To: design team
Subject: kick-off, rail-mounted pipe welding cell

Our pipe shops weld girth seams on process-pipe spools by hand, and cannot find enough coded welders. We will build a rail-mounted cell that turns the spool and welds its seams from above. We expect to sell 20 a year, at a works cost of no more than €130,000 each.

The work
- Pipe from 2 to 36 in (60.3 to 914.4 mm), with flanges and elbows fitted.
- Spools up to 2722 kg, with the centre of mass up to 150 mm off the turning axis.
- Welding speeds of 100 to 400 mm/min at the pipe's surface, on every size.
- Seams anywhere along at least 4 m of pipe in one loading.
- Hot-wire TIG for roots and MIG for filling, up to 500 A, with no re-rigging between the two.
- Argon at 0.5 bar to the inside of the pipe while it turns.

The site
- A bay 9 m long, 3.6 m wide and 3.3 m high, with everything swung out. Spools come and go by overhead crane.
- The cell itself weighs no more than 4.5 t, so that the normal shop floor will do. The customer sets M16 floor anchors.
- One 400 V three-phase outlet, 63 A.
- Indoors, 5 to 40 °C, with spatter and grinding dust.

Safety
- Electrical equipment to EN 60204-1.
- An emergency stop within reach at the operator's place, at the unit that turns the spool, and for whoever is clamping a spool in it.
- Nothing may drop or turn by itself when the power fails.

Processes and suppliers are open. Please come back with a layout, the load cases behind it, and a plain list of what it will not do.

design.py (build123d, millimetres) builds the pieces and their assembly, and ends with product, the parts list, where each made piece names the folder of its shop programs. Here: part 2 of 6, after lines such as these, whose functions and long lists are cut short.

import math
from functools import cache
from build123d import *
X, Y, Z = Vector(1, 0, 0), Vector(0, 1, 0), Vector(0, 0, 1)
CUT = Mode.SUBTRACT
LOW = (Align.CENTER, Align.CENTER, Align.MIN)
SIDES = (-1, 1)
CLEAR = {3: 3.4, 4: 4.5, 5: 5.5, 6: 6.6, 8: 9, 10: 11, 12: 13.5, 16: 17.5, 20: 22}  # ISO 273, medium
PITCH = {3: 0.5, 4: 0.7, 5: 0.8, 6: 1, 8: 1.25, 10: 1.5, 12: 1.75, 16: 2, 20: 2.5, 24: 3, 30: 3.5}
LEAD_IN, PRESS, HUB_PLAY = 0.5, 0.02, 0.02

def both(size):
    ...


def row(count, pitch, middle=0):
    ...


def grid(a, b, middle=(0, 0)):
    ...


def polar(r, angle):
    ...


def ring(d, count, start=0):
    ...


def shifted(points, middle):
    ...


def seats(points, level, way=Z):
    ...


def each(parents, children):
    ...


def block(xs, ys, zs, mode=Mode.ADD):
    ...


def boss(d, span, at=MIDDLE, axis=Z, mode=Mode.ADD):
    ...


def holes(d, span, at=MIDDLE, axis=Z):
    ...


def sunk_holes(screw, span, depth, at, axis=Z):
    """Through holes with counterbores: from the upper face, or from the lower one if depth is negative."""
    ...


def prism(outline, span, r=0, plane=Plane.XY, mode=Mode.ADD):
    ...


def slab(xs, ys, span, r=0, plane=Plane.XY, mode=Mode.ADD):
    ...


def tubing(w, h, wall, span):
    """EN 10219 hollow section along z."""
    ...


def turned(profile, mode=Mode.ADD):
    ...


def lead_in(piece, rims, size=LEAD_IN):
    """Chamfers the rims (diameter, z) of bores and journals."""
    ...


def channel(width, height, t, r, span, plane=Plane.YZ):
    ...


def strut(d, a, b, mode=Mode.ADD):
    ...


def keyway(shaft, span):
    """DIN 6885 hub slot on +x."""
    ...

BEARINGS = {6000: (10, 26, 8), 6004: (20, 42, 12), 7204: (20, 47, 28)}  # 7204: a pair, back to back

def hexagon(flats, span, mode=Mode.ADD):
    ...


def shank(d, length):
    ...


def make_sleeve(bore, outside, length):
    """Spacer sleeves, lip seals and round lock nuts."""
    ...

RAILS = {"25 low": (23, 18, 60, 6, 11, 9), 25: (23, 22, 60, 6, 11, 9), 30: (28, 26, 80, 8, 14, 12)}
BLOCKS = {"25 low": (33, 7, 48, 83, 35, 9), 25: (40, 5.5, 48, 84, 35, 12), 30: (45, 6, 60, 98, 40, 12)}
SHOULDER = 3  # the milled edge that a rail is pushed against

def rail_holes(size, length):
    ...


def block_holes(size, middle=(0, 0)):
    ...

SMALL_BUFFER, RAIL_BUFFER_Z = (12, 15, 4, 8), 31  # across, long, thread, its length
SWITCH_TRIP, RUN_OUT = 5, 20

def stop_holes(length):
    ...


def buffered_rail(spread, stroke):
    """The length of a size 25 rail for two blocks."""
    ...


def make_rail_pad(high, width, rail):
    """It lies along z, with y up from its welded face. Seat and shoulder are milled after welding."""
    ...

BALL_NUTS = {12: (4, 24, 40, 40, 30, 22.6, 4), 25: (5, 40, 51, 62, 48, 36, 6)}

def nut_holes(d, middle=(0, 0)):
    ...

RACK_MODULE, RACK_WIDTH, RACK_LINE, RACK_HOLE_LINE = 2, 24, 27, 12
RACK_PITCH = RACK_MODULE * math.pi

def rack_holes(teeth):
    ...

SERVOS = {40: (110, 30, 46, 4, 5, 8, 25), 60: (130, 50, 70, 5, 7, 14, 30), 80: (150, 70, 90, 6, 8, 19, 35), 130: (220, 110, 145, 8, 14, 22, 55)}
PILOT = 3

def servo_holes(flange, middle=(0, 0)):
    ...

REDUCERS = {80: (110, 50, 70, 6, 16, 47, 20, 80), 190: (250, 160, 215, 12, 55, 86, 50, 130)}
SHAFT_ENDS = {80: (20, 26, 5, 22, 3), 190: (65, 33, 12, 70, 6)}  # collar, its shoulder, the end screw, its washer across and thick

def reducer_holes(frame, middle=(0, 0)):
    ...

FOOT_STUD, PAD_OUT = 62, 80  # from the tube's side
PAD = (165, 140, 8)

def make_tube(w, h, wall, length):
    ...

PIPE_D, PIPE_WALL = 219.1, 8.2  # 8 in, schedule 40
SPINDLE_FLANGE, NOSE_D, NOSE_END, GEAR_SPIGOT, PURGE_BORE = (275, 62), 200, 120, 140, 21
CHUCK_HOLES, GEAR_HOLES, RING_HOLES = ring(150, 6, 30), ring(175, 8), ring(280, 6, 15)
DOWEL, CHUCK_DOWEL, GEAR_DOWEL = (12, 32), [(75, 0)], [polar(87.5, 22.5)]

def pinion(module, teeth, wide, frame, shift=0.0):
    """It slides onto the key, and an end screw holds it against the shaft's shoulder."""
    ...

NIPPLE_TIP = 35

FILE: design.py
def make_purge_nipple():
    """Takes the hose to the purge dam inside the pipe."""
    with BuildPart() as nipple:
        turned([*shank(24, 16), (4.5, 0), (4.5, NIPPLE_TIP - 4), (4, NIPPLE_TIP), (0, NIPPLE_TIP)])
        hexagon(30, (0, 10))
        holes(6, (-16, NIPPLE_TIP))
    return nipple.part


def make_union_body():
    with BuildPart() as body:
        turned([(10.05, 15), (22, 15), (22, 70), (7, 70), (7, 84), (4, 84), (4, 50.1), (13.05, 50.1), (13.05, 29.9), (10.05, 29.9)])
    return body.part


# ---------------------------------------------------------------- Chuck, along the axis from the front wall, with a jaw on +x

# The jaws' noses grip 60 to 480 across, their steps 301 to 721; turned round, their steps grip a bore of 479 to 899: pipe of 2 to 36 in.
# The scroll centres the work. Cup-point screws then give the grip: two M12 in each step, and for plain pipe to 10 in one M16 in each toothed nose,
# which hold 18 kN each along the pipe's rim: 5900 N m on 8 in pipe, 1600 on 2 in. The chuck alone carries an overhung moment of 3 kN m at most.
CHUCK_TURN, RATED_KG, ECCENTRICITY = 60, 2722, 150
GRINDING = 0.5  # off each face of a plate
SCROLL_D, SCROLL_T, SCROLL_PLAY = 640, 50 - 2 * GRINDING, 0.3
SCROLL_PITCH, SCROLL_GROOVE, SCROLL_DEPTH, SCROLL_SWEEP = 16.92, 8.4, 10, (-420, 780)  # three starts
SCROLL_FIXTURE_HOLES = ring(236, 6)
TOOTH, TOOTH_CURVES = (8, 9), (0.85, 1.25)  # thick, high; its flanks' radii as shares of the least and the greatest radius that it meets
BODY_T, BODY_TIP, BODY_TIP_R = 50 - 2 * GRINDING, 465, 80
LOCK_HOLES, BODY_FIXTURE_HOLES = ring(480, 3, 60), [*ring(260, 3, 60), *ring(350, 3, 60)]
JAW_ANGLES, JAW_STROKE = (0, 120, 240), (-40, 50)
SLIDER_AT, SLIDER_SPAN, SLIDER_WIDTH, SLIDER_FOOT, SLIDER_TEETH = 200, (160, 395), 40, (60, 14), range(-1, 4)
BAR_SPAN, BAR_WIDTH, BAR_T, BAR_HOLES, BAR_SCREW = (150, 405), 56, 20, [(x, 0) for x in row(5, 40, 295)], [(180, 0)]
BAR_NOTCHES, BAR_NOTCH, BAR_DOWELS = row(12, 20, 275), (10, 8, 3.5), grid(40, 0, (255, 0))  # BAR_NOTCH: wide, deep, radius
JAW_SPAN, JAW_WIDTH, JAW_STEP, JAW_TOP, JAW_SEAT = (160, 280), 84, 229, 264, 12
JAW_SKIRT, JAW_SKIRT_DEPTH, JAW_PLAY = (195, 275), 12, 0.05
JAW_NOSE, GRIP_SPREAD, GRIP_LENGTH = (70, 40), 56, 30  # the nose's radius and width
NOSE_SCREW, NOSE_SCREW_Z, NOSE_RELIEF, NOSE_TOOTH = (16, 40), 33, 5, (5, 2)  # NOSE_TOOTH: pitch, depth
BRAID_STUDS = ring(240, 3, 45)
FLANGE_D, FLANGE_T, FLANGE_HUB, FLANGE_LENGTH, FLANGE_HOLES = 381, 41, 260, 111, ring(330, 12)  # ASME B16.5, 8 in, class 300
SEAM_X, ELBOW_X, ELBOW_R = 1990, 3645, 203
BODY_Z = SPINDLE_FLANGE[1] + SCROLL_T + SCROLL_PLAY
SLIDER_HEIGHT = BODY_T + 0.2
BAR_Z = BODY_Z + SLIDER_HEIGHT
SCROLL_RISE = 3 * SCROLL_PITCH / 360  # mm a degree


def scroll_point(angle, aside):
    return polar(SLIDER_AT + SCROLL_RISE * angle + aside, angle)


def make_scroll(bore=NOSE_D):
    first, last, half = *SCROLL_SWEEP, SCROLL_GROOVE / 2
    with BuildPart() as scroll:
        boss(SCROLL_D, (0, SCROLL_T))
        holes(bore, (0, SCROLL_T))
        with BuildSketch(mode=Mode.PRIVATE) as groove:
            with BuildLine():
                for aside in (-half, half):
                    for a in range(first, last, 60):
                        ThreePointArc(*(scroll_point(a + k, aside) for k in (0, 30, 60)))
                SagittaArc(scroll_point(first, half), scroll_point(first, -half), half)
                SagittaArc(scroll_point(last, -half), scroll_point(last, half), half)
            make_face()
        for angle in JAW_ANGLES:
            extrude(Pos(0, 0, SCROLL_T) * Rot(0, 0, angle) * groove.sketch, SCROLL_DEPTH, dir=-Z, mode=CUT)
        holes(8, (0, SCROLL_T), SCROLL_FIXTURE_HOLES)
        for angle in range(0, 360, 120):  # for the tommy bar
            strut(20, (*polar(SCROLL_D / 2 - 40, angle), 20), (*polar(SCROLL_D, angle), 20), CUT)
    return scroll.part


def make_chuck_body():
    slot = (SLIDER_SPAN[0] + JAW_STROKE[0], SLIDER_SPAN[1] + JAW_STROKE[1])
    with BuildPart() as body:
        prism(ring(2 * (BODY_TIP + BODY_TIP_R), 3), (0, BODY_T), BODY_TIP_R)
        holes(NOSE_D, (0, NOSE_END - BODY_Z))  # on the spindle's nose
        holes(80, (0, BODY_T))
        lead_in(body, [(NOSE_D, 0)])
        for angle in JAW_ANGLES:
            slab(slot, both(SLIDER_WIDTH + 0.2), (0, BODY_T), 10.5, Plane.XY.rotated((0, 0, angle)), CUT)
            slab(slot, both(SLIDER_FOOT[0] + 1), (0, SLIDER_FOOT[1] + 0.1), 10.5, Plane.XY.rotated((0, 0, angle)), CUT)
        holes(CLEAR[16], (0, BODY_T), CHUCK_HOLES)
        holes(DOWEL[0], (0, BODY_T), CHUCK_DOWEL)
        holes(20, (0, BODY_T), LOCK_HOLES)
        holes(8, (0, BODY_T), BODY_FIXTURE_HOLES)
        holes(10, (BODY_T - 26, BODY_T), BRAID_STUDS)
    return body.part


def slider_tooth(r):
    """An arc tooth that leans with the scroll's lead and bears on the groove's flank over the whole stroke."""
    least, greatest = (r + end for end in JAW_STROKE)
    lean = math.degrees(math.atan(math.degrees(SCROLL_RISE) * (1 / least + 1 / greatest) / 2))
    radii, half = (round(TOOTH_CURVES[1] * greatest), round(TOOTH_CURVES[0] * least)), SLIDER_WIDTH / 2
    flanks = [[(x - q + math.sqrt(q ** 2 - y ** 2), y) for y in (-half, 0, half)] for x, q in zip(both(TOOTH[0]), radii)]
    with BuildSketch(mode=Mode.PRIVATE) as tooth:
        with BuildLine():
            for flank in flanks:
                ThreePointArc(*flank)
            for end in (0, -1):
                Line(flanks[0][end], flanks[1][end])
        make_face()
        fillet(tooth.vertices(), 1.5)
    extrude(Pos(r, 0) * Rot(0, 0, -lean) * tooth.sketch, TOOTH[1], dir=-Z)


def make_jaw_slider():
    with BuildPart() as slider:
        slab(SLIDER_SPAN, both(SLIDER_FOOT[0]), (0, SLIDER_FOOT[1]), 11)
        slab(SLIDER_SPAN, both(SLIDER_WIDTH), (0, SLIDER_HEIGHT), 11)
        for k in SLIDER_TEETH:
            slider_tooth(SLIDER_AT + k * SCROLL_PITCH)
        holes(10, (SLIDER_HEIGHT - 22, SLIDER_HEIGHT), BAR_SCREW)
        holes(16, (SLIDER_HEIGHT - 30, SLIDER_HEIGHT), BAR_HOLES)
        holes(DOWEL[0], (SLIDER_HEIGHT - DOWEL[1] / 2 - 3, SLIDER_HEIGHT), BAR_DOWELS)
    return slider.part


def bar_outline(play=0):
    """The jaw bar with its serrated edges, or the room for it between the jaw's skirts."""
    wide, deep, _ = BAR_NOTCH
    tip, root, half = BAR_WIDTH / 2 + play, BAR_WIDTH / 2 - deep + play, wide / 2 - play
    side = [(BAR_SPAN[0], tip), *(p for x in BAR_NOTCHES for p in ((x - half, tip), (x - half, root), (x + half, root), (x + half, tip))), (BAR_SPAN[1], tip)]
    return side + [(x, -y) for x, y in side[::-1]]


def make_jaw_bar():
    with BuildPart() as bar:
        prism(bar_outline(), (0, BAR_T), BAR_NOTCH[2])
        sunk_holes(10, (0, BAR_T), 10.5, BAR_SCREW)
        holes(CLEAR[16], (0, BAR_T), BAR_HOLES)  # the jaw is screwed through it to the slider
        holes(DOWEL[0], (0, DOWEL[1] / 2), BAR_DOWELS)  # blind, so that the dowels are shut in
        holes(10, (BAR_SPAN[0], BAR_SPAN[0] + 19), [(0, BAR_T / 2)], X)  # for the braid
    return bar.part


def grip_holes():
    return grid(GRIP_SPREAD, 0, (0, (JAW_STEP + JAW_TOP) / 2 - BAR_Z - BAR_T))


def nose_grooves():
    """Those that run along the pipe, by their y, and those that run round it, by their z."""
    step = JAW_STEP - BAR_Z - BAR_T
    return row(7, NOSE_TOOTH[0]), row(8, NOSE_TOOTH[0], step / 2)


def make_jaw():
    step, top = JAW_STEP - BAR_Z - BAR_T, JAW_TOP - BAR_Z - BAR_T
    side = [(JAW_NOSE[0], JAW_NOSE[1] / 2), *((x, JAW_WIDTH / 2) for x in JAW_SPAN)]
    nose, deep, screw_at = JAW_NOSE[0], NOSE_TOOTH[1], [(0, NOSE_SCREW_Z)]
    vee = lambda at: [(nose - 1, at - deep - 1), (nose + deep, at), (nose - 1, at + deep + 1)]
    with BuildPart() as jaw:
        block(JAW_SKIRT, both(JAW_WIDTH), (-JAW_SKIRT_DEPTH, 0))  # its skirts lock into the bar's serrations
        prism(bar_outline(JAW_PLAY), (-JAW_SKIRT_DEPTH, 0), BAR_NOTCH[2], mode=CUT)
        prism(side + [(x, -y) for x, y in side[::-1]], (0, step))
        block((FLANGE_D / 2, JAW_SPAN[1]), both(JAW_WIDTH), (step, top))
        sunk_holes(16, (0, top), top - JAW_SEAT, BAR_HOLES[:2])
        holes(12, (FLANGE_D / 2, JAW_SPAN[1]), grip_holes(), X)
        holes(CLEAR[12], (FLANGE_D / 2 + GRIP_LENGTH, JAW_SPAN[1]), grip_holes(), X)
        with Locations(*seats(grip_holes(), FLANGE_D / 2 + GRIP_LENGTH, -X)):  # the drill's point
            Cone(CLEAR[12] / 2, 6, 0.45, align=LOW, mode=CUT)
        holes(18, (nose, nose + NOSE_RELIEF), screw_at, X)
        holes(NOSE_SCREW[0], (nose, nose + NOSE_SCREW[1] + 10), screw_at, X)
        holes(NOSE_SCREW[0] - PITCH[NOSE_SCREW[0]], (nose, JAW_SPAN[1]), screw_at, X)  # the key passes over the jaw screws' heads
        along, across = nose_grooves()
        for y in along:
            prism(vee(y), (0, step), mode=CUT)
        for z in across:
            prism(vee(z), both(JAW_WIDTH), plane=Plane.XZ, mode=CUT)
    return jaw.part


def make_pipe_flange():
    r, bore = PIPE_D / 2, PIPE_D / 2 - PIPE_WALL
    with BuildPart() as flange:
        turned([(bore, 0), (FLANGE_D / 2, 0), (FLANGE_D / 2, FLANGE_T), (FLANGE_HUB / 2, FLANGE_T), (r, FLANGE_LENGTH - 12), (r, FLANGE_LENGTH - 5), (bore + 2, FLANGE_LENGTH), (bore, FLANGE_LENGTH)])
        holes(25.4, (0, FLANGE_T), FLANGE_HOLES)
    return flange.part


def make_pipe(length):
    r, bore = PIPE_D / 2, PIPE_D / 2 - PIPE_WALL
    with BuildPart() as pipe:  # bevelled for welding
        turned([(bore, 0), (bore + 2, 0), (r, 5), (r, length - 5), (bore + 2, length), (bore, length)])
    return pipe.part


def make_pipe_elbow():
    with BuildPart() as elbow:
        with BuildSketch():
            Circle(PIPE_D / 2)
            Circle(PIPE_D / 2 - PIPE_WALL, mode=CUT)
        revolve(axis=Axis((0, ELBOW_R, 0), -X), revolution_arc=90)
    return elbow.part


# ---------------------------------------------------------------- Carriage bed

BED_X, BED_Y = (150, 6600), (765, 2035)
BED_BEAM, BED_LIFT, RAIL_SEAT, RAIL_INSET = (150, 100, 8), 5, (50, 57), 55
BED_CROSS, BED_CROSS_PITCH, BED_FLOOR_T = (80, 40, 4), 880, 3
BED_MODULES, BED_FEET_AT = 3, (-750, 130, 750)  # from a module's middle, on the far side of each beam
SPLICE, SPLICE_HOLES, SPLICE_DOWELS, SPLICE_DOWEL = (260, 60, 12), [(x, 0) for x in (-105, -25, 25, 105)], grid(130, 0), (10, 20)
TROUGH_Y, TROUGH, TROUGH_T = 1290, (170, 76), 2
TRAVEL, OVERRUN = (-1920, 2980), 20  # the buffers meet their stops at the ends, and may give so far
DECK_X, DECK_Y, DECK_Z, DECK_T = (2080, 3570), (735, 2065), 335, 20
SKIRT, DECK_RIB_X = (50, 80, 4), 2440
TRAVEL_BLOCKS_X, RISER_LENGTH, RISER_SEAT, RISER_HOLES = (2230, 3510), 110, 60, grid(80, 0)
TRAVEL_PINION_X, TRAVEL_TEETH, TRAVEL_RACK_TEETH, TRAVEL_RACK_Z = 2850, 20, 960, 127
PINION_WIDTH, PINION_SEAT = 22, SHAFT_ENDS[80][1]
TRAVEL_RATIO, LIFT_RATIO, REACH_RATIO = 20, 5, 50  # of the reducers
HANGER, HANGER_SHIM, HANGER_HOLES = (140, 15), 2, [(x, 0) for x in row(3, 50)]
SWITCH_PLATE, SWITCH_HOLES, SWITCH_AT = ((-18, 18), (-12, 100), 6), grid(16, 0), (0, 85)
BED_LENGTH = (BED_X[1] - BED_X[0]) / BED_MODULES  # modules short enough for the mill
BED_MIDDLE = sum(BED_Y) / 2
BED_INSIDE = BED_Y[1] - BED_Y[0] - 2 * BED_BEAM[0]
RAILS_Y = (BED_Y[0] + RAIL_INSET, BED_Y[1] - RAIL_INSET)
BED_BEAM_Z, BED_TOP = BED_LIFT + BED_BEAM[1] / 2, BED_LIFT + BED_BEAM[1]
RAIL_Z = BED_TOP + RAIL_SEAT[1]
BED_CROSS_Z, BED_FLOOR_Z = BED_LIFT + BED_CROSS[1] / 2, BED_LIFT + BED_CROSS[1]
TRAVEL_RAIL_X = [x + end + s * (BLOCKS[30][3] / 2 + OVERRUN) for x, end, s in zip(TRAVEL_BLOCKS_X, TRAVEL, SIDES)]
TRAVEL_RAIL = TRAVEL_RAIL_X[1] - TRAVEL_RAIL_X[0]
RACK_FACE_Y = RAILS_Y[1] - RAIL_SEAT[0] / 2 + SHOULDER
TRAVEL_RACK_X = TRAVEL_PINION_X - 372 * RACK_PITCH
TRAVEL_DRIVE = (TRAVEL_PINION_X, RACK_FACE_Y - 2 - PINION_SEAT - PINION_WIDTH, TRAVEL_RACK_Z + RACK_LINE + RACK_MODULE * TRAVEL_TEETH / 2)
STRIKER_AT, STRIKER, STRIKER_Z, STRIKER_HOLE, STRIKER_PLATES = (2850, 886), (120, 60), 120, 30, 50  # under the deck, with both buffers and both limit switches
TRAVEL_BUFFER, BED_STOP = (50, 40), (80, 50, 80)
DECK_UNDER = DECK_Z - DECK_T
SKIRT_Z = DECK_UNDER - SKIRT[1] / 2
RISER_HEIGHT = DECK_UNDER - RAIL_Z - BLOCKS[30][0]

# Energy chain; its upper run goes on under the deck instead of ending on it, so that it serves the whole stroke
CHAIN_WIDTH, CHAIN_HEIGHT, CHAIN_PITCH, CHAIN_R = 160, 50, 62, 95
CHAIN_DIVIDERS = (-0.5, 22.5, 39)  # between power with the third welding return, the other two returns, signals and gas
CHAIN_LOOP_X, CHAIN_LINKS = 4250, (16, 25)  # lower and upper run, each longer than half of the stroke that uses it up
CHAIN_FLOOR = BED_FLOOR_Z + BED_FLOOR_T + TROUGH_T
CHAIN_TOP = CHAIN_FLOOR + 2 * CHAIN_R + CHAIN_HEIGHT  # 25 under the deck, for its camber
CHAIN_ENDS_X = [CHAIN_LOOP_X - n * CHAIN_PITCH for n in CHAIN_LINKS]
CHAIN_HOLES = grid(0, 70)
CHAIN_TAB, CHAIN_ANCHOR_T = 40, 10


def in_module(xs, k):
    """Those of the places along the bed that lie in module k, from that module's start."""
    start = BED_X[0] + k * BED_LENGTH
    return [x - start for x in xs if 0 < x - start < BED_LENGTH]


def make_bed_beam():
    ends = lambda points: [(0, z % BED_LENGTH) for z, _ in points]
    with BuildPart() as beam:
        tubing(*BED_BEAM, (0, BED_LENGTH))
        holes(12, (0, BED_BEAM[0]), ends(SPLICE_HOLES), X)
        holes(SPLICE_DOWEL[0], (0, BED_BEAM[0]), ends(SPLICE_DOWELS), X)
    return beam.part


def make_splice_plate():
    w, h, t = SPLICE
    with BuildPart() as plate:
        slab(both(w), both(h), (0, t), 5)
        holes(CLEAR[12], (0, t), SPLICE_HOLES)
        holes(SPLICE_DOWEL[0], (0, t), SPLICE_DOWELS)
    return plate.part


def make_bed_stop():
    with BuildPart() as stop:
        block(both(BED_STOP[0]), both(BED_STOP[1]), (0, BED_STOP[2]))
    return stop.part


def make_rail_seat(k, rack=False):
    """A bar along z. The rail's seat and shoulder, and on the rear one the rack's ledge, are milled on the welded module in one set-up."""
    (w, high), middle, span = RAIL_SEAT, sum(TRAVEL_RAIL_X) / 2, (0, BED_LENGTH)
    with BuildPart() as seat:
        block(both(w), (0, high), span)
        block((RAILS[30][0] / 2, w / 2), (high, high + SHOULDER), span)
        for d, places in ((8, rail_holes(30, TRAVEL_RAIL)), (6, stop_holes(TRAVEL_RAIL))):
            if zs := in_module([middle + x for x, _ in places], k):
                holes(d, (high - 18, high), [(0, z) for z in zs], Y)
        if rack:
            face, ledge = RACK_FACE_Y - RAILS_Y[1], TRAVEL_RACK_Z - BED_TOP
            block((-w / 2, face), (ledge, high), span, CUT)
            screws = [TRAVEL_RACK_X + x for x, _ in rack_holes(TRAVEL_RACK_TEETH)]
            holes(6, (face, face + 14), [(ledge + RACK_HOLE_LINE, z) for z in in_module(screws, k)], X)
    return seat.part


def make_bed_cross():
    return make_tube(*BED_CROSS, BED_INSIDE)


def make_bed_floor():
    with BuildPart() as floor:
        slab((0, BED_LENGTH), (BED_Y[0] + BED_BEAM[0] + PAD_OUT + PAD[1] / 2 + 15, BED_Y[1] - BED_BEAM[0]), (0, BED_FLOOR_T))
    return floor.part


def make_trough():
    with BuildPart() as trough:
        channel(*TROUGH, TROUGH_T, TROUGH_T, both(BED_LENGTH / 2))
    return trough.part


def make_chain_anchor(high=CHAIN_ANCHOR_T):
    with BuildPart() as anchor:
        block(both(CHAIN_TAB - 10), both(high), both(CHAIN_WIDTH))
        holes(6, both(high), CHAIN_HOLES, Y)
    return anchor.part


def make_chain_hanger():
    return make_chain_anchor(DECK_UNDER - CHAIN_TOP)


def make_energy_chain():
    """About the middle of its loop; the end brackets are tabs at both ends."""
    arc = round(math.pi * CHAIN_R / CHAIN_PITCH)
    outer, inner, wall = CHAIN_R + CHAIN_HEIGHT / 2, CHAIN_R - CHAIN_HEIGHT / 2, 8
    runs = list(zip(CHAIN_LINKS, SIDES))
    links = [Pos(-(k + 0.5) * CHAIN_PITCH, 0, s * CHAIN_R) for n, s in runs for k in range(n)]
    links += [Rot(0, (k + 0.5) * 180 / arc, 0) * Pos(0, 0, CHAIN_R) for k in range(arc)]
    with BuildPart() as chain:
        with BuildSketch(Plane.XZ):
            Circle(outer)
            Circle(inner, mode=CUT)
            Rectangle(outer, 2 * outer, align=(Align.MAX, Align.CENTER), mode=CUT)
            for n, s in runs:
                with Locations((0, s * CHAIN_R)):
                    Rectangle(n * CHAIN_PITCH, CHAIN_HEIGHT, align=(Align.MAX, Align.CENTER))
        extrude(amount=CHAIN_WIDTH / 2, both=True)
        block(both(5000), both(CHAIN_WIDTH - 2 * wall), both(3 * outer), CUT)
        with Locations(*each(links, [Pos(0, 0, s * (CHAIN_HEIGHT / 2 - 3.5)) for s in SIDES])):  # cross bars
            Box(CHAIN_PITCH / 2, CHAIN_WIDTH - wall, 4)
        with Locations(*each(links[::2], [Pos(0, y, 0) for y in CHAIN_DIVIDERS])):
            Box(12, 2, CHAIN_HEIGHT - 7)
        with Locations(*each(links[::2], [Pos(0, CHAIN_DIVIDERS[1], 0)])):  # shelves between the two layers of power cables and welding returns
            Box(12, CHAIN_DIVIDERS[1] + (CHAIN_WIDTH - wall) / 2, 2, align=(Align.CENTER, Align.MAX, Align.CENTER))
        for (n, s), (z0, z1) in zip(runs, ((10, 14), (0, 4))):
            x = -n * CHAIN_PITCH
            block((x - CHAIN_TAB, x + 4), both(CHAIN_WIDTH), (s * (outer - z0), s * (outer - z1)))
            holes(CLEAR[6], sorted((s * (outer - z0), s * (outer - z1))), shifted(CHAIN_HOLES, (x - CHAIN_TAB / 2, 0)))
    return chain.part


def make_switch_plate():
    with BuildPart() as plate:
        slab(*SWITCH_PLATE[:2], (0, SWITCH_PLATE[2]), 4)
        holes(CLEAR[6], (0, SWITCH_PLATE[2]), SWITCH_HOLES)
        holes(12, (0, SWITCH_PLATE[2]), [SWITCH_AT])
    return plate.part


# ---------------------------------------------------------------- Carriage

COLUMN_AT, COLUMN, COLUMN_WALL, COLUMN_TOP = (2630, 1145), 200, 10, 2750
COLUMN_FOOT, COLUMN_PLATE_T, COLUMN_DUCT = 300, 15, 130
COLUMN_HOLES = [(x, y) for x in row(3, 126) for y in row(3, 126) if x or y]
SOURCE_AT, SOURCE, COOLER_HEIGHT = (3245, 1730), (420, 580, 955), 220  # clear of the swing of the lowest door
SOURCE_HOLES = grid(200, 620)
HOT_WIRE_AT, HOT_WIRE, HOT_WIRE_HOLES = (2915, 1590), (200, 410, 320), grid(150, 436)
DECK_DUCT_AT, DECK_DUCT = (2680, 1750), 90
BED_EARTH_AT, DECK_EARTH_AT, BOOM_EARTH_Y = (250, 74), (2560, 1000), 1415


def block_places():
    return [(x, y) for x in TRAVEL_BLOCKS_X for y in RAILS_Y]


def deck_screws():
    return [p for at in block_places() for p in shifted(RISER_HOLES, at)]


def hanger_screws():
    return shifted(HANGER_HOLES, (TRAVEL_DRIVE[0], TRAVEL_DRIVE[1] + HANGER[1] / 2))


def chain_screws(end):
    return shifted(CHAIN_HOLES, (CHAIN_ENDS_X[end] - CHAIN_TAB / 2, TROUGH_Y))


def make_deck():
    span = (0, DECK_T)
    with BuildPart() as deck:
        slab(DECK_X, DECK_Y, span, 6)
        holes(COLUMN_DUCT, span, [COLUMN_AT])
        holes(DECK_DUCT, span, [DECK_DUCT_AT])
        holes(16, span, shifted(COLUMN_HOLES, COLUMN_AT))
        holes(CLEAR[12], span, deck_screws())
        holes(CLEAR[8], span, hanger_screws())
        holes(8, span, shifted(SOURCE_HOLES, SOURCE_AT) + shifted(HOT_WIRE_HOLES, HOT_WIRE_AT))
    return deck.part


def make_deck_skirt():
    return make_tube(*SKIRT, DECK_X[1] - DECK_X[0])


def make_deck_rib():
    return make_tube(*SKIRT, DECK_Y[1] - DECK_Y[0] - 2 * SKIRT[0])


def make_striker():
    half = STRIKER[0] / 2
    with BuildPart() as striker:
        block(both(STRIKER[0]), both(STRIKER[1]), (0, DECK_UNDER - STRIKER_Z))
        for s in SIDES:
            holes(10, sorted((s * half, s * (half - 28))), [(0, STRIKER_HOLE)], X)
            holes(6, (STRIKER[1] / 2 - 15, STRIKER[1] / 2), [(s * STRIKER_PLATES / 2, STRIKER_HOLE + u) for u, _ in SWITCH_HOLES], Y)
    return striker.part


def make_deck_riser():
    with BuildPart() as riser:
        block(both(RISER_LENGTH), both(BLOCKS[30][2]), (0, RISER_HEIGHT))
        sunk_holes(8, (0, RISER_HEIGHT), RISER_HEIGHT - RISER_SEAT, block_holes(30))
        holes(12, (RISER_HEIGHT - 28, RISER_HEIGHT), RISER_HOLES)
    return riser.part


def reducer_seat(t):
    holes(REDUCERS[80][1] + 1, (0, t))
    holes(CLEAR[6], (0, t), reducer_holes(80))


def make_drive_hanger():
    w, t = HANGER
    top = DECK_UNDER - HANGER_SHIM - TRAVEL_DRIVE[2]
    with BuildPart() as hanger:
        prism([(-42, -42), (42, -42), (w / 2, top - 30), (w / 2, top), (-w / 2, top), (-w / 2, top - 30)], (0, t), 3)
        reducer_seat(t)
        holes(8, (top - 22, top), [(x, t / 2) for x, _ in HANGER_HOLES], Y)
    return hanger.part


def make_hanger_shim():
    """Its thickness is chosen on assembly, to set the pinion's backlash"""
    with BuildPart() as shim:
        slab(both(HANGER[0]), both(HANGER[1] + 5), (0, HANGER_SHIM), 2)
        holes(CLEAR[8], (0, HANGER_SHIM), HANGER_HOLES)
    return shim.part


def make_travel_pinion():
    return pinion(RACK_MODULE, TRAVEL_TEETH, PINION_WIDTH, 80)


def make_source_case():
    """Multi-process power source on its cooler; its front faces -y."""
    w, d, h = SOURCE
    face, panel = -d / 2, 12 - d / 2
    with BuildPart() as case:
        slab(both(w - 6), both(d), (COOLER_HEIGHT, h), 14)
        with BuildSketch(Plane.XZ.offset(-panel)):  # control panel
            with Locations((40, h - 92)):
                RectangleRounded(290, 165, 24)
        extrude(amount=panel - face, mode=CUT)
        boss(76, (face + 2, panel), [(132, h - 56)], Y)  # round cover
        boss(26, (face + 4, panel), [(-20, h - 120), (120, h - 117)], Y)
        boss(14, (face + 6, panel), [(-55, h - 35), (40, h - 35), (150, h - 117), (132, h - 149)], Y)
        block((-175, -118), (face - 4, face), (h - 78, h - 15))  # mains switch
        block((-160, -133), (face - 10, face), (h - 66, h - 27))
        boss(12, (face - 3, face), [(137, 509), (-100, 509)], Y)  # screw heads
        boss(34, (d / 2, d / 2 + 12), SOURCE_SOCKETS.values(), Y)
    return case.part


SOURCE_SOCKETS = dict(zip(("plus", "minus", "mains", "control", "feeders", "coolant"), ((x, 330) for x in row(6, 55))))  # at the rear
GRILLE, GRILLES_AT = (295, 232), [(35, 343), (35, 640)]


def make_source_cooler():
    w, d, _ = SOURCE
    with BuildPart() as cooler:
        slab(both(w), both(d), (0, COOLER_HEIGHT), 14)
        slab(both(w - 20), both(d + 60), (0, 5), 8)
        holes(CLEAR[8], (0, 5), SOURCE_HOLES)
        boss(12, (-d / 2 - 3, -d / 2), [(x, COOLER_HEIGHT - 16) for x in (-185, 132)], Y)  # screw heads
        boss(24, (-d / 2 - 16, -d / 2), [(-180, z) for z in (103, 137)], Y)  # coolant couplings
    return cooler.part


def make_source_panel():
    with BuildPart() as panel:
        slab(both(SOURCE[1] - 30), (COOLER_HEIGHT + 2, SOURCE[2] - 6), (0, 3), 8)
    return panel.part


def make_source_lid():
    w, d, _ = SOURCE
    with BuildPart() as lid:
        slab(both(w), both(d), (0, 22), 24)
        fillet(lid.edges().group_by(Axis.Z)[-1], 16)
        for x, y in grid(w - 60, d - 70):  # handle posts
            slab((x - 18, x + 18), (y - 20, y + 20), (10, 46), 10)
    return lid.part


def make_source_handle():
    half = SOURCE[0] / 2 - 48
    with BuildPart() as handle:
        with BuildSketch(Plane.XZ):
            with BuildLine():
                ThreePointArc((-half, 26), (0, 58), (half, 26))
                ThreePointArc((-half, 44), (0, 78), (half, 44))
                Line((-half, 26), (-half, 44))
                Line((half, 26), (half, 44))
            make_face()
        extrude(amount=14, both=True)
        fillet([e for e in handle.edges().filter_by(GeomType.CIRCLE)], 6)
    return handle.part


def make_source_grille():
    w, h = GRILLE
    with BuildPart() as grille:
        with BuildSketch():
            RectangleRounded(w, h, 8)
            with GridLocations((w - 10) / 3, (h - 10) / 5, 3, 5):
                Rectangle((w - 10) / 3 - 10, (h - 10) / 5 - 10, mode=CUT)
        extrude(amount=6)
    return grille.part


def make_source_strip():
    with BuildPart() as strip:  # welding and coolant sockets
        slab((-200, -122), (COOLER_HEIGHT + 5, 755), (0, 5), 6)
        block((-200, -122), (445, 510), (1, 5), CUT)  # a recess parts them
        boss(50, (5, 16), [(-161, 545), (-161, 675)])
        holes(22, (6, 16), [(-161, 545), (-161, 675)])
        boss(22, (5, 22), [(-161, 275), (-161, 335)])
    return strip.part


def make_hot_wire_supply():
    w, d, h = HOT_WIRE
    with BuildPart() as case:
        slab(both(w), both(d), (0, h), 10)
        fillet(case.edges().group_by(Axis.Z)[-1], 8)
        slab(both(w - 20), both(d + 50), (0, 5), 6)
        holes(CLEAR[8], (0, 5), HOT_WIRE_HOLES)
    return case.part


# ---------------------------------------------------------------- Column and lift, on the column's -x face

BOOM_Z, LIFT = 1845, (-250, 350)
LIFT_PAD, LIFT_GAUGE, LIFT_BLOCK_SPREAD = (32, 40), 124, 260
LIFT_SCREW_OUT, LIFT_SCREW_Z, LIFT_NUT_Z, LIFT_DRIVE_Z = 42, (1200, 2470), 1800, 1079
BEARING_PAD = (140, 40, 12)
LIFT_BRAKE, LIFT_BRAKE_SHAFT, LIFT_BRAKE_HOLES, SAFETY_NUT = (56, 36, 6), (16, 40), grid(0, 70), (38, 25)
LIFT_BEARING_BLOCK, LIFT_BEARING_SPREAD, LIFT_FOOT_HEIGHT, LIFT_HEAD_HEIGHT = (81, 130), 96, 40, 24
LIFT_CAP_HOLES, LIFT_CAP_T, SHELF_T = grid(40, 50), 6, 15
NUT_BLOCK, NUT_BLOCK_HOLES = (70, 50), grid(56, 30)
SADDLE, SADDLE_SPAN, SADDLE_T = 300, (1620, 2030), 20 - 2 * GRINDING
COLUMN_FACE = COLUMN_AT[0] - COLUMN / 2
COLUMN_SPAN = (DECK_Z + COLUMN_PLATE_T, COLUMN_TOP - COLUMN_PLATE_T)
LIFT_RAIL = buffered_rail(LIFT_BLOCK_SPREAD, LIFT)
LIFT_RAIL_Z = BOOM_Z + sum(LIFT) / 2
SADDLE_BACK = COLUMN_FACE - LIFT_PAD[0] - BLOCKS[25][0]
SADDLE_FRONT = SADDLE_BACK - SADDLE_T
LIFT_SCREW_X = COLUMN_FACE - LIFT_SCREW_OUT
LIFT_BLOCK_LEVELS = (LIFT_SCREW_Z[0] - LIFT_FOOT_HEIGHT / 2, LIFT_SCREW_Z[1] + LIFT_HEAD_HEIGHT / 2)

LIFT_SWITCHES_Z = [BOOM_Z + end + s * ((LIFT_BLOCK_SPREAD + BLOCKS[25][3]) / 2 + SWITCH_TRIP) for end, s in zip(LIFT, SIDES)]
LIFT_SWITCH_X = COLUMN_FACE - LIFT_PAD[0] - 22 + SWITCH_AT[1]
COLUMN_OUTLETS, COLUMN_OUTLET = (900, 2560), 90  # in the +y face: to the lift motor, and to the boom

# Cabinets: width, height, depth without the door, the middle's y and z
CABINETS = {"drive": (755, 805, 215, 1197, 2282), "control": (510, 415, 140, 1190, 1627), "gas": (510, 415, 140, 1190, 1167)}
CABINET_DUCT = 80


def cabinet_holes(kind):
    _, h, _, y, _ = CABINETS[kind]
    return grid(120, h - 90, (COLUMN_AT[1] - y, 0))


def cabinet_duct(kind):
    return COLUMN_AT[1] - CABINETS[kind][3], -130 if kind == "drive" else 0


def make_column():
    with BuildPart() as column:
        tubing(COLUMN, COLUMN, COLUMN_WALL, COLUMN_SPAN)
        for kind, (_, _, _, y, z) in CABINETS.items():
            holes(8, (0, COLUMN), shifted(cabinet_holes(kind), (y - COLUMN_AT[1], z)), X)
            holes(CABINET_DUCT, (0, COLUMN), shifted([cabinet_duct(kind)], (y - COLUMN_AT[1], z)), X)
        holes(6, (0, COLUMN), [(LIFT_SWITCH_X - COLUMN_AT[0], z + u) for z in LIFT_SWITCHES_Z for u, _ in SWITCH_HOLES], Y)
        holes(COLUMN_OUTLET, (0, COLUMN), [(0, z) for z in COLUMN_OUTLETS], Y)
    return column.part


def make_column_foot():
    with BuildPart() as foot:
        slab(both(COLUMN_FOOT), both(COLUMN_FOOT), (0, COLUMN_PLATE_T), 6)
        holes(COLUMN_DUCT, (0, COLUMN_PLATE_T))
        holes(CLEAR[16], (0, COLUMN_PLATE_T), COLUMN_HOLES)
    return foot.part


def make_column_cap():
    with BuildPart() as cap:
        slab(both(COLUMN), both(COLUMN), (0, COLUMN_PLATE_T), 2 * COLUMN_WALL)
        holes(50, (0, COLUMN_PLATE_T))
        holes(8, (0, COLUMN_PLATE_T), ARM_FOOT_HOLES)
    return cap.part


def make_lift_pad():
    return make_rail_pad(*LIFT_PAD, LIFT_RAIL)


def make_bearing_pad():
    """Milled on the welded column, in one set-up with the lift pads."""
    w, h, t = BEARING_PAD
    with BuildPart() as pad:
        block(both(h), (0, t), both(w))
        holes(10, (0, t), grid(0, LIFT_BEARING_SPREAD), Y)
    return pad.part


def make_lift_shelf():
    with BuildPart() as shelf:
        slab((-46, LIFT_SCREW_OUT), both(LIFT_BEARING_BLOCK[1]), (0, SHELF_T))
        reducer_seat(SHELF_T)
    return shelf.part


def lift_bearing_block(high):
    xs = (LIFT_SCREW_OUT - LIFT_BEARING_BLOCK[0], LIFT_SCREW_OUT - BEARING_PAD[2])
    slab(xs, both(LIFT_BEARING_BLOCK[1]), (0, high), 3)
    holes(CLEAR[10], xs, grid(LIFT_BEARING_SPREAD, 0, (0, high / 2)), X)


def make_lift_foot_block():
    _, seat, deep = BEARINGS[7204]
    high = LIFT_FOOT_HEIGHT
    with BuildPart() as housing:
        lift_bearing_block(high)
        holes(seat, (high - deep, high))
        holes(seat - 6, (0, high))
        lead_in(housing, [(seat, high)])
        holes(5, (high - 16, high), LIFT_CAP_HOLES)
    return housing.part


def make_lift_bearing_cap():
    with BuildPart() as cap:
        slab(both(56), both(66), (0, LIFT_CAP_T), 8)
        holes(BEARINGS[7204][1] - 6, (0, LIFT_CAP_T))
        holes(CLEAR[5], (0, LIFT_CAP_T), LIFT_CAP_HOLES)
    return cap.part


def make_lift_head_block():
    seat = BEARINGS[6004][1] - PRESS
    with BuildPart() as housing:
        lift_bearing_block(LIFT_HEAD_HEIGHT)
        holes(seat, (0, LIFT_HEAD_HEIGHT))
        lead_in(housing, [(seat, 0), (seat, LIFT_HEAD_HEIGHT)])
        holes(5, (LIFT_HEAD_HEIGHT - 14, LIFT_HEAD_HEIGHT), LIFT_BRAKE_HOLES)
    return housing.part


def make_lift_coupling():
    with BuildPart() as coupling:
        boss(55, (0, 50))
        turned([(25, 22), (28, 22), (28, 28), (25, 28)], CUT)  # spider
        holes(REDUCERS[80][4], (0, 50))
        keyway(REDUCERS[80][4], (0, 50))
    return coupling.part


def make_lift_brake():
    """Its springs hold the screw itself whenever the power is off."""
    d, high, flange = LIFT_BRAKE
    with BuildPart() as brake:
        slab(both(d), both(LIFT_BRAKE_HOLES[1][1] * 2 + 14), (0, flange), 10)
        boss(d, (0, high))
        holes(d - 12, (flange - 0.1, high - 4))
        holes(24, (0, high))
        holes(CLEAR[5], (0, flange), LIFT_BRAKE_HOLES)
    return brake.part


def make_lift_brake_disc():
    d, high, flange = LIFT_BRAKE
    with BuildPart() as disc:
        boss(d - 12.2, (flange, high - 4.1))
        holes(LIFT_BRAKE_SHAFT[0] + HUB_PLAY, (0, high))
        keyway(LIFT_BRAKE_SHAFT[0], (0, high))
    return disc.part


def make_safety_nut():
    """It follows under the ball nut without load, and catches the boom if the balls fail."""
    return make_sleeve(25.4, *SAFETY_NUT)


def make_lift_nut_block():
    w, high = NUT_BLOCK
    back, bore = SADDLE_BACK - LIFT_SCREW_X, BALL_NUTS[25][1]
    with BuildPart() as housing:
        slab((back, -back), both(w), (0, high), 2)
        holes(bore, (0, high))
        lead_in(housing, [(bore, high)])
        holes(6, (high - 19, high), nut_holes(25))
        holes(6, (back, back + 18), shifted(NUT_BLOCK_HOLES, (0, high / 2)), X)
    return housing.part


# ---------------------------------------------------------------- Saddle and boom

BOOM, BOOM_Y, BOOM_CAP_T, REACH = (100, 160, 6), (556, 1820), 8, (-300, 50)
REACH_GAUGE, REACH_BLOCK_SPREAD, REACH_PAD = 90, 210, (12, 40)
REACH_PINION_Y, REACH_TEETH, REACH_RACK_TEETH, RACK_BAR = 1030, 50, 74, (20, 25)
REACH_BRACKET_T, REACH_POSTS, REACH_POST_D, REACH_POST_WALL = 15, grid(0, 56, (115, -14)), 30, 8
DUCT, DUCT_LENGTH = (80, 60, 3), 240
SPOOLS, SPOOL = [(1110, 1890), (1570, 1890)], (300, 100, 52)  # outside, wide, bore
SPOOL_BOSS, SPOOL_SEAT = (40, 15), 15
FEEDERS_Y, FEEDER, FEEDER_HOLES, GUARD_HOLES = (1200, 1660), (104, 220, 295), grid(56, 246), grid(0, 135, (42, 162.5))
HOSE_BLOCK_Y, HOSE_BLOCK, HOSE_BLOCK_HOLES = 587, (100, 54, 36), grid(0, 38)
HOSE_D, HOSE_SLEEVE, HOSE_OUTLETS, BOOM_PORTS_Y, BOOM_PORT = 24, 35.5, grid(40, 0), (840, 1490, 1575), 60  # ports in the underside
TILT_AT, TILT_CASE, TILT_FLANGE, TILT_HOLES = (2225, 580), (120, 146, 80), (116, 10), grid(96, 100)
TILT_RATIO, WORM_DROP, WORM_D, TILT_CASE_TOP, TILT_BRACKET_T = 100, 50, 18, 62, 12
BOOM_FACE = SADDLE_FRONT - BLOCKS[25][0]
BOOM_X = BOOM_FACE - REACH_PAD[0] - BOOM[0] / 2
BOOM_TOP, BOOM_UNDER = BOOM_Z + BOOM[1] / 2, BOOM_Z - BOOM[1] / 2
REACH_RAIL = buffered_rail(REACH_BLOCK_SPREAD, REACH)
REACH_SWITCHES = grid(REACH_BLOCK_SPREAD + BLOCKS[25][3] + 2 * (SMALL_BUFFER[1] + RUN_OUT - SWITCH_TRIP), 0, (COLUMN_AT[1], BOOM_Z + REACH_GAUGE / 2))  # they see the rail stops
REACH_RAIL_Y = COLUMN_AT[1] - sum(REACH) / 2
REACH_RACK_X = BOOM_X + 12
REACH_RACK_END = REACH_PINION_Y + 57 * RACK_PITCH
REACH_DRIVE = (REACH_RACK_X + RACK_WIDTH - 1 - PINION_SEAT - PINION_WIDTH, REACH_PINION_Y, BOOM_UNDER - RACK_LINE - RACK_MODULE * REACH_TEETH / 2)
REACH_POST_LENGTH = SADDLE_FRONT - REACH_DRIVE[0] - REACH_BRACKET_T


def lift_blocks():
    return grid(LIFT_GAUGE, LIFT_BLOCK_SPREAD, (COLUMN_AT[1], BOOM_Z))


def reach_blocks():
    return grid(REACH_BLOCK_SPREAD, REACH_GAUGE, (COLUMN_AT[1], BOOM_Z))


def nut_block_screws():
    return shifted(NUT_BLOCK_HOLES, (COLUMN_AT[1], LIFT_NUT_Z + NUT_BLOCK[1] / 2))


def make_saddle():
    span = (0, SADDLE_T)
    with BuildPart() as saddle:
        ear, (low, high), level = REACH_SWITCHES[1][0] - COLUMN_AT[1] + 18, SADDLE_SPAN, REACH_SWITCHES[0][1]
        side = [(SADDLE / 2, low), (SADDLE / 2, level - 20), (ear, level - 20), (ear, level + 20), (SADDLE / 2, level + 20), (SADDLE / 2, high)]
        prism(shifted(side + [(-y, z) for y, z in side[::-1]], (COLUMN_AT[1], 0)), span, 12)
        holes(12, span, REACH_SWITCHES)
        holes(CLEAR[6], span, [p for at in lift_blocks() + reach_blocks() for p in block_holes(25, at)] + nut_block_screws())
        holes(10, span, shifted(REACH_POSTS, REACH_DRIVE[1:]))
    return saddle.part


def make_reach_bracket():
    with BuildPart() as bracket:
        slab((-44, 138), (-66, 42), (0, REACH_BRACKET_T), 8)
        reducer_seat(REACH_BRACKET_T)
        with BuildSketch():
            with Locations(*REACH_POSTS):
                SlotCenterToCenter(4, CLEAR[10], rotation=90)  # to set the pinion's backlash
        extrude(amount=REACH_BRACKET_T, mode=CUT)
    return bracket.part


def make_reach_post():
    return make_sleeve(REACH_POST_D - 2 * REACH_POST_WALL, REACH_POST_D, REACH_POST_LENGTH)


def make_reach_pinion():
    return pinion(RACK_MODULE, REACH_TEETH, PINION_WIDTH, 80)


def make_boom():
    """Its z runs along the boom, its x toward the headstock."""
    h = BOOM[1]
    with BuildPart() as boom:
        tubing(*BOOM, BOOM_Y)
        holes(6, (0, h), [p for y in FEEDERS_Y for p in shifted(FEEDER_HOLES, (0, y))] + shifted(HOSE_BLOCK_HOLES, (0, HOSE_BLOCK_Y)), Y)
        holes(HOSE_SLEEVE + 0.5, (0, h), shifted(HOSE_OUTLETS, (0, HOSE_BLOCK_Y)), Y)
        holes(BOOM_PORT, (-h, 0), [(0, y) for y in BOOM_PORTS_Y], Y)
    return boom.part


def make_reach_pad():
    return make_rail_pad(*REACH_PAD, REACH_RAIL)


def make_boom_cap():
    with BuildPart() as cap:
        slab(both(BOOM[0]), both(BOOM[1]), (0, BOOM_CAP_T), 2 * BOOM[2])
    return cap.part


def make_rack_bar():
    with BuildPart() as bar:
        block(both(RACK_BAR[0]), both(RACK_BAR[1]), (0, REACH_RACK_TEETH * RACK_PITCH))
        holes(6, both(RACK_BAR[0]), [(RACK_BAR[1] / 2 - RACK_HOLE_LINE, z) for z, _ in rack_holes(REACH_RACK_TEETH)], X)
    return bar.part


def make_hose_duct():
    return make_tube(*DUCT, DUCT_LENGTH)


def make_hose_block():
    """One half of the twin hose saddle; its sleeves line the holes in the boom, which pass the plugs when it is off."""
    w, d, h = HOSE_BLOCK
    with BuildPart() as saddle:
        slab(both(w), both(d), (0, h), 6)
        boss(HOSE_SLEEVE, (-BOOM[2] - 2, 0), HOSE_OUTLETS)
        holes(HOSE_D + 1, (-BOOM[2] - 2, h), HOSE_OUTLETS)
        sunk_holes(6, (0, h), h - 12, HOSE_BLOCK_HOLES[1:])
        block(both(w), (-d, 0.1), both(2 * h), CUT)
    return saddle.part


def make_tilt_bracket():
    with BuildPart() as bracket:
        slab((-TILT_CASE[0] / 2, BOOM_X - BOOM[0] / 2 - TILT_AT[0]), both(130), (0, TILT_BRACKET_T))
        holes(CLEAR[8], (0, TILT_BRACKET_T), TILT_HOLES)
    return bracket.part


def make_tilt_case():
    """Worm unit: its back lies on z = 0, the worm runs along x under the wheel."""
    w, h, d = TILT_CASE
    with BuildPart() as case:
        slab(both(w), (TILT_CASE_TOP - h, TILT_CASE_TOP), (0, d), 6)
        for y in row(3, 16, 20):  # cooling ribs
            block((w / 2 - 3, w / 2), (y - 3, y + 3), (10, d - 10), CUT)
        holes(2 * WORM_DROP - WORM_D + 0.2, (19.9, 60.1))
        holes(40.1, (20, d))
        holes(WORM_D + 0.1, (-w / 2, w / 2 - 10), [(-WORM_DROP, d / 2)], X)
        holes(SERVOS[60][1] + 0.05, (-w / 2, PILOT + 0.5 - w / 2), [(-WORM_DROP, d / 2)], X)
        holes(5, (-w / 2, 14 - w / 2), servo_holes(60, (-WORM_DROP, d / 2)), X)
        holes(8, (0, 14), TILT_HOLES)
    return case.part


def make_tilt_worm():
    w, _, d = TILT_CASE
    with BuildPart() as worm:
        boss(WORM_D, (PILOT + 1 - w / 2, w / 2 - 10.1), [(-WORM_DROP, d / 2)], X)
        holes(SERVOS[60][5], (-w / 2, SERVOS[60][6] + 2 - w / 2), [(-WORM_DROP, d / 2)], X)
    return worm.part


def make_tilt_wheel():
    top = TILT_CASE[2] + TILT_FLANGE[1]
    with BuildPart() as wheel:  # worm wheel, shaft and output flange
        boss(2 * WORM_DROP - WORM_D - 0.4, (20, 60))
        boss(40, (60, top))
        boss(TILT_FLANGE[0], (TILT_CASE[2] + 0.5, top))
        holes(5, (TILT_CASE[2], top), SLIDE_MOUNT)
    return wheel.part


def make_spool_boss():
    return make_sleeve(12, *SPOOL_BOSS)


def make_spool_hub():
    r, end = SPOOL[2] / 2 - 0.1, SPOOL_SEAT + SPOOL[1] + 18
    with BuildPart() as hub:  # insulated, with its drag brake
        turned([*shank(12, 14), (40, 0), (40, SPOOL_SEAT), (r, SPOOL_SEAT), (r, end), (0, end)])
    return hub.part


def make_spool():
    d, w, bore = SPOOL
    with BuildPart() as spool:
        turned([(bore / 2, 0), (d / 2, 0), (d / 2, 4), (d / 2 - 8, 4), (d / 2 - 8, w - 4), (d / 2, w - 4), (d / 2, w), (bore / 2, w)])
    return spool.part


def make_feeder():
    w, d, h = FEEDER
    with BuildPart() as feeder:
        slab(both(d), (0, h), both(w - 8), 24, Plane.YZ)
        slab(both(w - 20), both(d + 50), (0, 8), 6)  # insulating foot
        holes(CLEAR[6], (0, 8), FEEDER_HOLES)
        boss(36, (-d / 2 - 16, -d / 2), [(0, 60)], Y)
        holes(4, (w / 2 - 14, w / 2), GUARD_HOLES, X)
    return feeder.part


def make_feeder_guard():
    _, d, h = FEEDER
    with BuildPart() as guard:
        slab((-20, d / 2 - 6), (85, h - 55), (0, 10), 14)
        slab((0, d / 2 - 26), (105, h - 75), (0, 10), 6, mode=CUT)
        holes(CLEAR[4], (0, 10), GUARD_HOLES)
    return guard.part


# ---------------------------------------------------------------- Torch slides: x along the stroke, z up from the underside

SLIDE_WIDTH, SLIDE_WALL, SLIDE_FLOOR, SLIDE_SEAT, SLIDE_HEIGHT, SLIDE_TOP = 92, 4, 10, 49, 56, 62
SLIDE_GUIDE, SLIDE_RAIL_Y, SLIDE_SCREW, SLIDE_MOTOR = "25 low", -17.5, (23, 34), (77, 34)
SLIDE_MOUNT, SLIDE_CARRIAGE, SLIDE_BUFFER, END_BLOCK_T = grid(70, 70), 86, SMALL_BUFFER[1], 20
END_FOOT_HOLES, END_PLATE_HOLES, END_BUFFER = (-30, 2), [(-14, 22), (-24, 51), (37, 50)], (-10, 46)
MOTOR_PLATE, MOTOR_PLATE_T, BELT_COVER_DEPTH, BELT_COVER_HOLES = ((-46, 108), (0, 60)), 8, 24, [(-38, 9), (100, 52)]
PULLEY_D, BELT_WIDTH, PULLEY_SEAT = 22.9, 9, 10  # HTD 3M, 24 teeth
SLIDE_COVER, SLIDE_COVER_T = 58, 1.5
AVC_STROKE, AVC_AT, WEAVE_STROKE, WEAVE_OFFSET = 300, 45, 100, 65


def slide_room(stroke):
    """Half of the length between the end blocks."""
    return (stroke + SLIDE_CARRIAGE) / 2 + SLIDE_BUFFER


def slide_rail(stroke):
    return 2 * slide_room(stroke) - 10


def slide_ends(stroke):
    return both(2 * slide_room(stroke) + END_BLOCK_T)


def end_screws(stroke):
    return [(x, y) for x in slide_ends(stroke) for y in END_FOOT_HOLES]


def make_slide_base(stroke, mount):
    xs, span = both(2 * (slide_room(stroke) + END_BLOCK_T)), (0, SLIDE_FLOOR)
    with BuildPart() as base:
        block(xs, both(SLIDE_WIDTH), (0, SLIDE_HEIGHT))
        block(xs, both(SLIDE_WIDTH - 2 * SLIDE_WALL), (SLIDE_FLOOR, SLIDE_HEIGHT), CUT)
        holes(6, span, shifted(rail_holes(SLIDE_GUIDE, slide_rail(stroke)), (0, SLIDE_RAIL_Y)))
        sunk_holes(5, span, 6, shifted(SLIDE_MOUNT, (mount, 0)))
        sunk_holes(5, span, -6, end_screws(stroke))
    return base.part


def make_avc_base():
    return make_slide_base(AVC_STROKE, 0)


def make_weave_base():
    return make_slide_base(WEAVE_STROKE, -WEAVE_OFFSET)


def make_slide_end():
    """Seen along the stroke; it takes two 6000 bearings at the drive end and one at the other."""
    _, seat, wide = BEARINGS[6000]
    t = END_BLOCK_T
    with BuildPart() as end:
        block(both(SLIDE_WIDTH - 2 * SLIDE_WALL - 0.2), (SLIDE_FLOOR, SLIDE_HEIGHT), (0, t))
        holes(seat, (t - 2 * wide, t), [SLIDE_SCREW])
        holes(seat - 4, (0, t), [SLIDE_SCREW])
        lead_in(end, [(seat, t)])
        holes(4, (t - 14, t), END_PLATE_HOLES)
        holes(4, (0, t), [END_BUFFER])
        holes(5, (SLIDE_FLOOR, SLIDE_FLOOR + 15), [(y, t / 2) for y in END_FOOT_HOLES], Y)
        holes(4, (SLIDE_HEIGHT - 13, SLIDE_HEIGHT), [(0, t / 2)], Y)
    return end.part


def make_slide_carriage():
    xs, under = both(SLIDE_CARRIAGE), SLIDE_FLOOR + BLOCKS[SLIDE_GUIDE][0]
    with BuildPart() as carriage:
        block(xs, both(80), (under, SLIDE_TOP))
        block(xs, (7, 40), (15, under))
        block(xs, both(SLIDE_COVER + 2), (52, SLIDE_TOP), CUT)
        holes(BALL_NUTS[12][1], xs, [SLIDE_SCREW], X)
        holes(4, (xs[1] - 13, xs[1]), nut_holes(12, SLIDE_SCREW), X)
        slab(both(52), (-50, 8), (SLIDE_SEAT, SLIDE_TOP), 8.5, mode=CUT)  # the screws' heads pass under the cover
        holes(CLEAR[6], (under, SLIDE_SEAT), block_holes(SLIDE_GUIDE, (0, SLIDE_RAIL_Y)))
        holes(5, (SLIDE_TOP - 13, SLIDE_TOP), SLIDE_MOUNT)
    return carriage.part


def make_slide_cover(stroke):
    with BuildPart() as cover:
        slab(both(2 * (slide_room(stroke) + END_BLOCK_T)), both(SLIDE_COVER), (0, SLIDE_COVER_T), 2)
        holes(CLEAR[4], (0, SLIDE_COVER_T), [(x, 0) for x in slide_ends(stroke)])
    return cover.part


def make_motor_plate():
    span = (0, MOTOR_PLATE_T)
    with BuildPart() as plate:
        slab(*MOTOR_PLATE, span, 4)
        holes(BEARINGS[6000][1] - 4, span, [SLIDE_SCREW])
        holes(SERVOS[40][1] + 0.5, span, [SLIDE_MOTOR])
        holes(CLEAR[4], span, END_PLATE_HOLES)
        holes(4, span, servo_holes(40, SLIDE_MOTOR) + BELT_COVER_HOLES)
    return plate.part


def make_belt_cover():
    (x0, x1), (y0, y1) = MOTOR_PLATE
    with BuildPart() as cover:
        slab(*MOTOR_PLATE, (0, BELT_COVER_DEPTH), 4)
        slab((x0 + 14, x1 - 14), (y0 + 3, y1 - 3), (0, BELT_COVER_DEPTH - 3), 7, mode=CUT)
        holes(CLEAR[4], (0, BELT_COVER_DEPTH), BELT_COVER_HOLES)
    return cover.part


def make_pulley():
    r, flange = PULLEY_D / 2 - 0.4, PULLEY_D / 2 + 2
    with BuildPart() as pulley:
        turned([(4, 0), (8, 0), (8, 4), (flange, 4), (flange, 5), (r, 5), (r, 6 + BELT_WIDTH), (flange, 6 + BELT_WIDTH), (flange, 7 + BELT_WIDTH), (4, 7 + BELT_WIDTH)])
    return pulley.part


def make_belt():
    apart = SLIDE_MOTOR[0] - SLIDE_SCREW[0]
    with BuildPart() as belt:
        with BuildSketch(Plane.XY.offset(5.5)):
            with Locations((apart / 2, 0)):
                SlotCenterToCenter(apart, PULLEY_D + 1.8)
                SlotCenterToCenter(apart, PULLEY_D - 0.8, mode=CUT)
        extrude(amount=BELT_WIDTH)
    return belt.part


# ---------------------------------------------------------------- Torch frame: x along the pipe, y up, z out from the weave carriage

FRAME_X, FRAME_PLATE_Y, FRAME_T, FRAME_REACH = (-95, 125), (-165, 45), 10, 226
FRAME_BAR_Y, FRAME_BAR_T, FRAME_KINK = (-105, -60), 12, 22
TORCH_D, TORCH_OUT, MIG_X, TIG_X = 35, 136, -35, 58
CLAMP_WIDTH, CLAMP_Y, CLAMP_GAP, CLAMP_CAP = 64, (-165, -135), 1, 28
TIG_TIP, MIG_TIP = -458, -450
LEAD_TIES_X, LEAD_TIE_Y, LEAD_TIE_SPAN = row(2, 90, TIG_X), -132, 26  # two cable ties hold the wire conduit and the hot-wire lead behind the plate
CAMERA_FOOT_X = -15
CAMERA_JOINTS = [(0, -55, 0), (20, -100, 30), (50, -195, 155), (98, -250, 230)]  # from the bar's underside; the camera looks along the seam, above the tips

# The MIG torch rides on an electric slide: down to weld, and up over the flange and the jaws while the TIG torch welds
MIG_STROKE, MIG_SLIDE, MIG_SLIDE_Z, MIG_SLIDE_FEET = (-110, 175), 40, (16, 46), (-90, -18)
MIG_CARRIAGE_Y, MIG_CARRIAGE_TOP, MIG_CLAMP_SEAT = (-170, -110), 58, 20
MIG_SLIDE_HOLES, MIG_CLAMP_HOLES = [p for y in MIG_SLIDE_FEET for p in grid(MIG_SLIDE + 12, 0, (0, y))], grid(16, 0, (0, sum(CLAMP_Y) / 2))
MIG_SLIDE_Y = [y + end for y, end in zip(MIG_CARRIAGE_Y, MIG_STROKE)]
MIG_MOTOR = ((-62, -29), (0, MIG_SLIDE_Y[1]))


def arm_screws(kink):
    return [(x, sum(FRAME_BAR_Y) / 2 + kink + y) for x in (FRAME_X[0] + FRAME_T / 2, FRAME_X[1] - FRAME_T / 2) for y in both(24)]


def clamp_screws():
    return grid(CLAMP_WIDTH - 16, 0, (TIG_X, sum(CLAMP_Y) / 2))


def make_torch_plate():
    with BuildPart() as plate:
        slab((FRAME_X[0] - 3, FRAME_X[1] + 3), FRAME_PLATE_Y, (0, FRAME_T), 5)
        holes(CLEAR[5], (0, FRAME_T), SLIDE_MOUNT)
        sunk_holes(5, (0, FRAME_T), -5, arm_screws(FRAME_KINK))
        holes(CLEAR[6], (0, FRAME_T), clamp_screws())
        holes(5, (0, FRAME_T), shifted(MIG_SLIDE_HOLES, (MIG_X, 0)))
        holes(CLEAR[4], (0, FRAME_T), [(x, y) for x in LEAD_TIES_X for y in row(2, LEAD_TIE_SPAN, LEAD_TIE_Y)])
    return plate.part


def make_frame_arm():
    (y0, y1), k = FRAME_BAR_Y, FRAME_KINK
    with BuildPart() as arm:
        prism([(FRAME_T, y0 + k), (110, y0 + k), (170, y0), (FRAME_REACH, y0), (FRAME_REACH, y1), (180, y1), (120, y1 + k), (FRAME_T, y1 + k)], (0, FRAME_T))
        holes(5, (FRAME_T, FRAME_T + 16), [(y, FRAME_T / 2) for _, y in arm_screws(k)[:2]], X)
        holes(5, (FRAME_REACH - 16, FRAME_REACH), [(y, FRAME_T / 2) for _, y in arm_screws(0)[:2]], X)
    return arm.part


def make_frame_bar():
    with BuildPart() as bar:
        slab(FRAME_X, FRAME_BAR_Y, (0, FRAME_BAR_T), 3)
        holes(CLEAR[5], (0, FRAME_BAR_T), arm_screws(0))
        holes(6, (FRAME_BAR_Y[0], FRAME_BAR_Y[0] + 18), [(CAMERA_FOOT_X, FRAME_BAR_T / 2)], Y)
    return bar.part


def clamp_holes():
    return grid(CLAMP_WIDTH - 16, 0, (0, (CLAMP_Y[1] - CLAMP_Y[0]) / 2))


def clamp_half(foot):
    """About the torch's axis, its foot toward -y."""
    high = CLAMP_Y[1] - CLAMP_Y[0]
    block(both(CLAMP_WIDTH), (foot, -CLAMP_GAP / 2), (0, high))
    holes(TORCH_D, (0, high))
    holes(6, (-24, 0), clamp_holes(), Y)


def make_torch_clamp():
    foot = FRAME_T - TORCH_OUT
    with BuildPart() as clamp:
        clamp_half(foot)
        holes(6, (foot, foot + 24), clamp_holes(), Y)
    return clamp.part


def make_mig_clamp():
    foot = MIG_CARRIAGE_TOP - TORCH_OUT
    with BuildPart() as clamp:
        clamp_half(foot)
        sunk_holes(5, (foot, 0), -foot - MIG_CLAMP_SEAT, [(x, y - CLAMP_Y[0]) for x, y in MIG_CLAMP_HOLES], Y)
    return clamp.part


def mig_guide(ys, play=0.0, mode=Mode.ADD):
    w, (under, top) = MIG_SLIDE / 2 + play, MIG_SLIDE_Z
    side = [(w, under), (w, top - 16), (w - 3, top - 13), (w - 3, top - 9), (w, top - 6), (w, top + play)]
    prism(side + [(-x, z) for x, z in side[::-1]], (-ys[1], -ys[0]), plane=Plane.XZ, mode=mode)


def make_mig_slide():
    """Its motor lies beside its upper end; the carriage stops on the end caps."""
    (low, high), (under, top), half = MIG_SLIDE_Y, MIG_SLIDE_Z, MIG_SLIDE / 2
    with BuildPart() as case:
        mig_guide(MIG_SLIDE_Y)
        slab(both(MIG_SLIDE), (low - 10, low), (under, top + 8), 2)
        slab((MIG_MOTOR[0][0], half), (high, high + 20), (under, top + 8), 4)
        block(*MIG_MOTOR, MIG_SLIDE_Z)
        for y in MIG_SLIDE_FEET:
            slab(both(MIG_SLIDE + 24), (y - 10, y + 10), (FRAME_T, under), 3)
        holes(CLEAR[5], (FRAME_T, under), MIG_SLIDE_HOLES)
    return case.part


def make_mig_carriage():
    with BuildPart() as carriage:
        slab(both(MIG_SLIDE + 12), MIG_CARRIAGE_Y, (MIG_SLIDE_Z[0] + 10, MIG_CARRIAGE_TOP), 2)
        mig_guide(MIG_SLIDE_Y, 0.05, CUT)
        holes(5, (MIG_CARRIAGE_TOP - 11, MIG_CARRIAGE_TOP), MIG_CLAMP_HOLES)
    return carriage.part
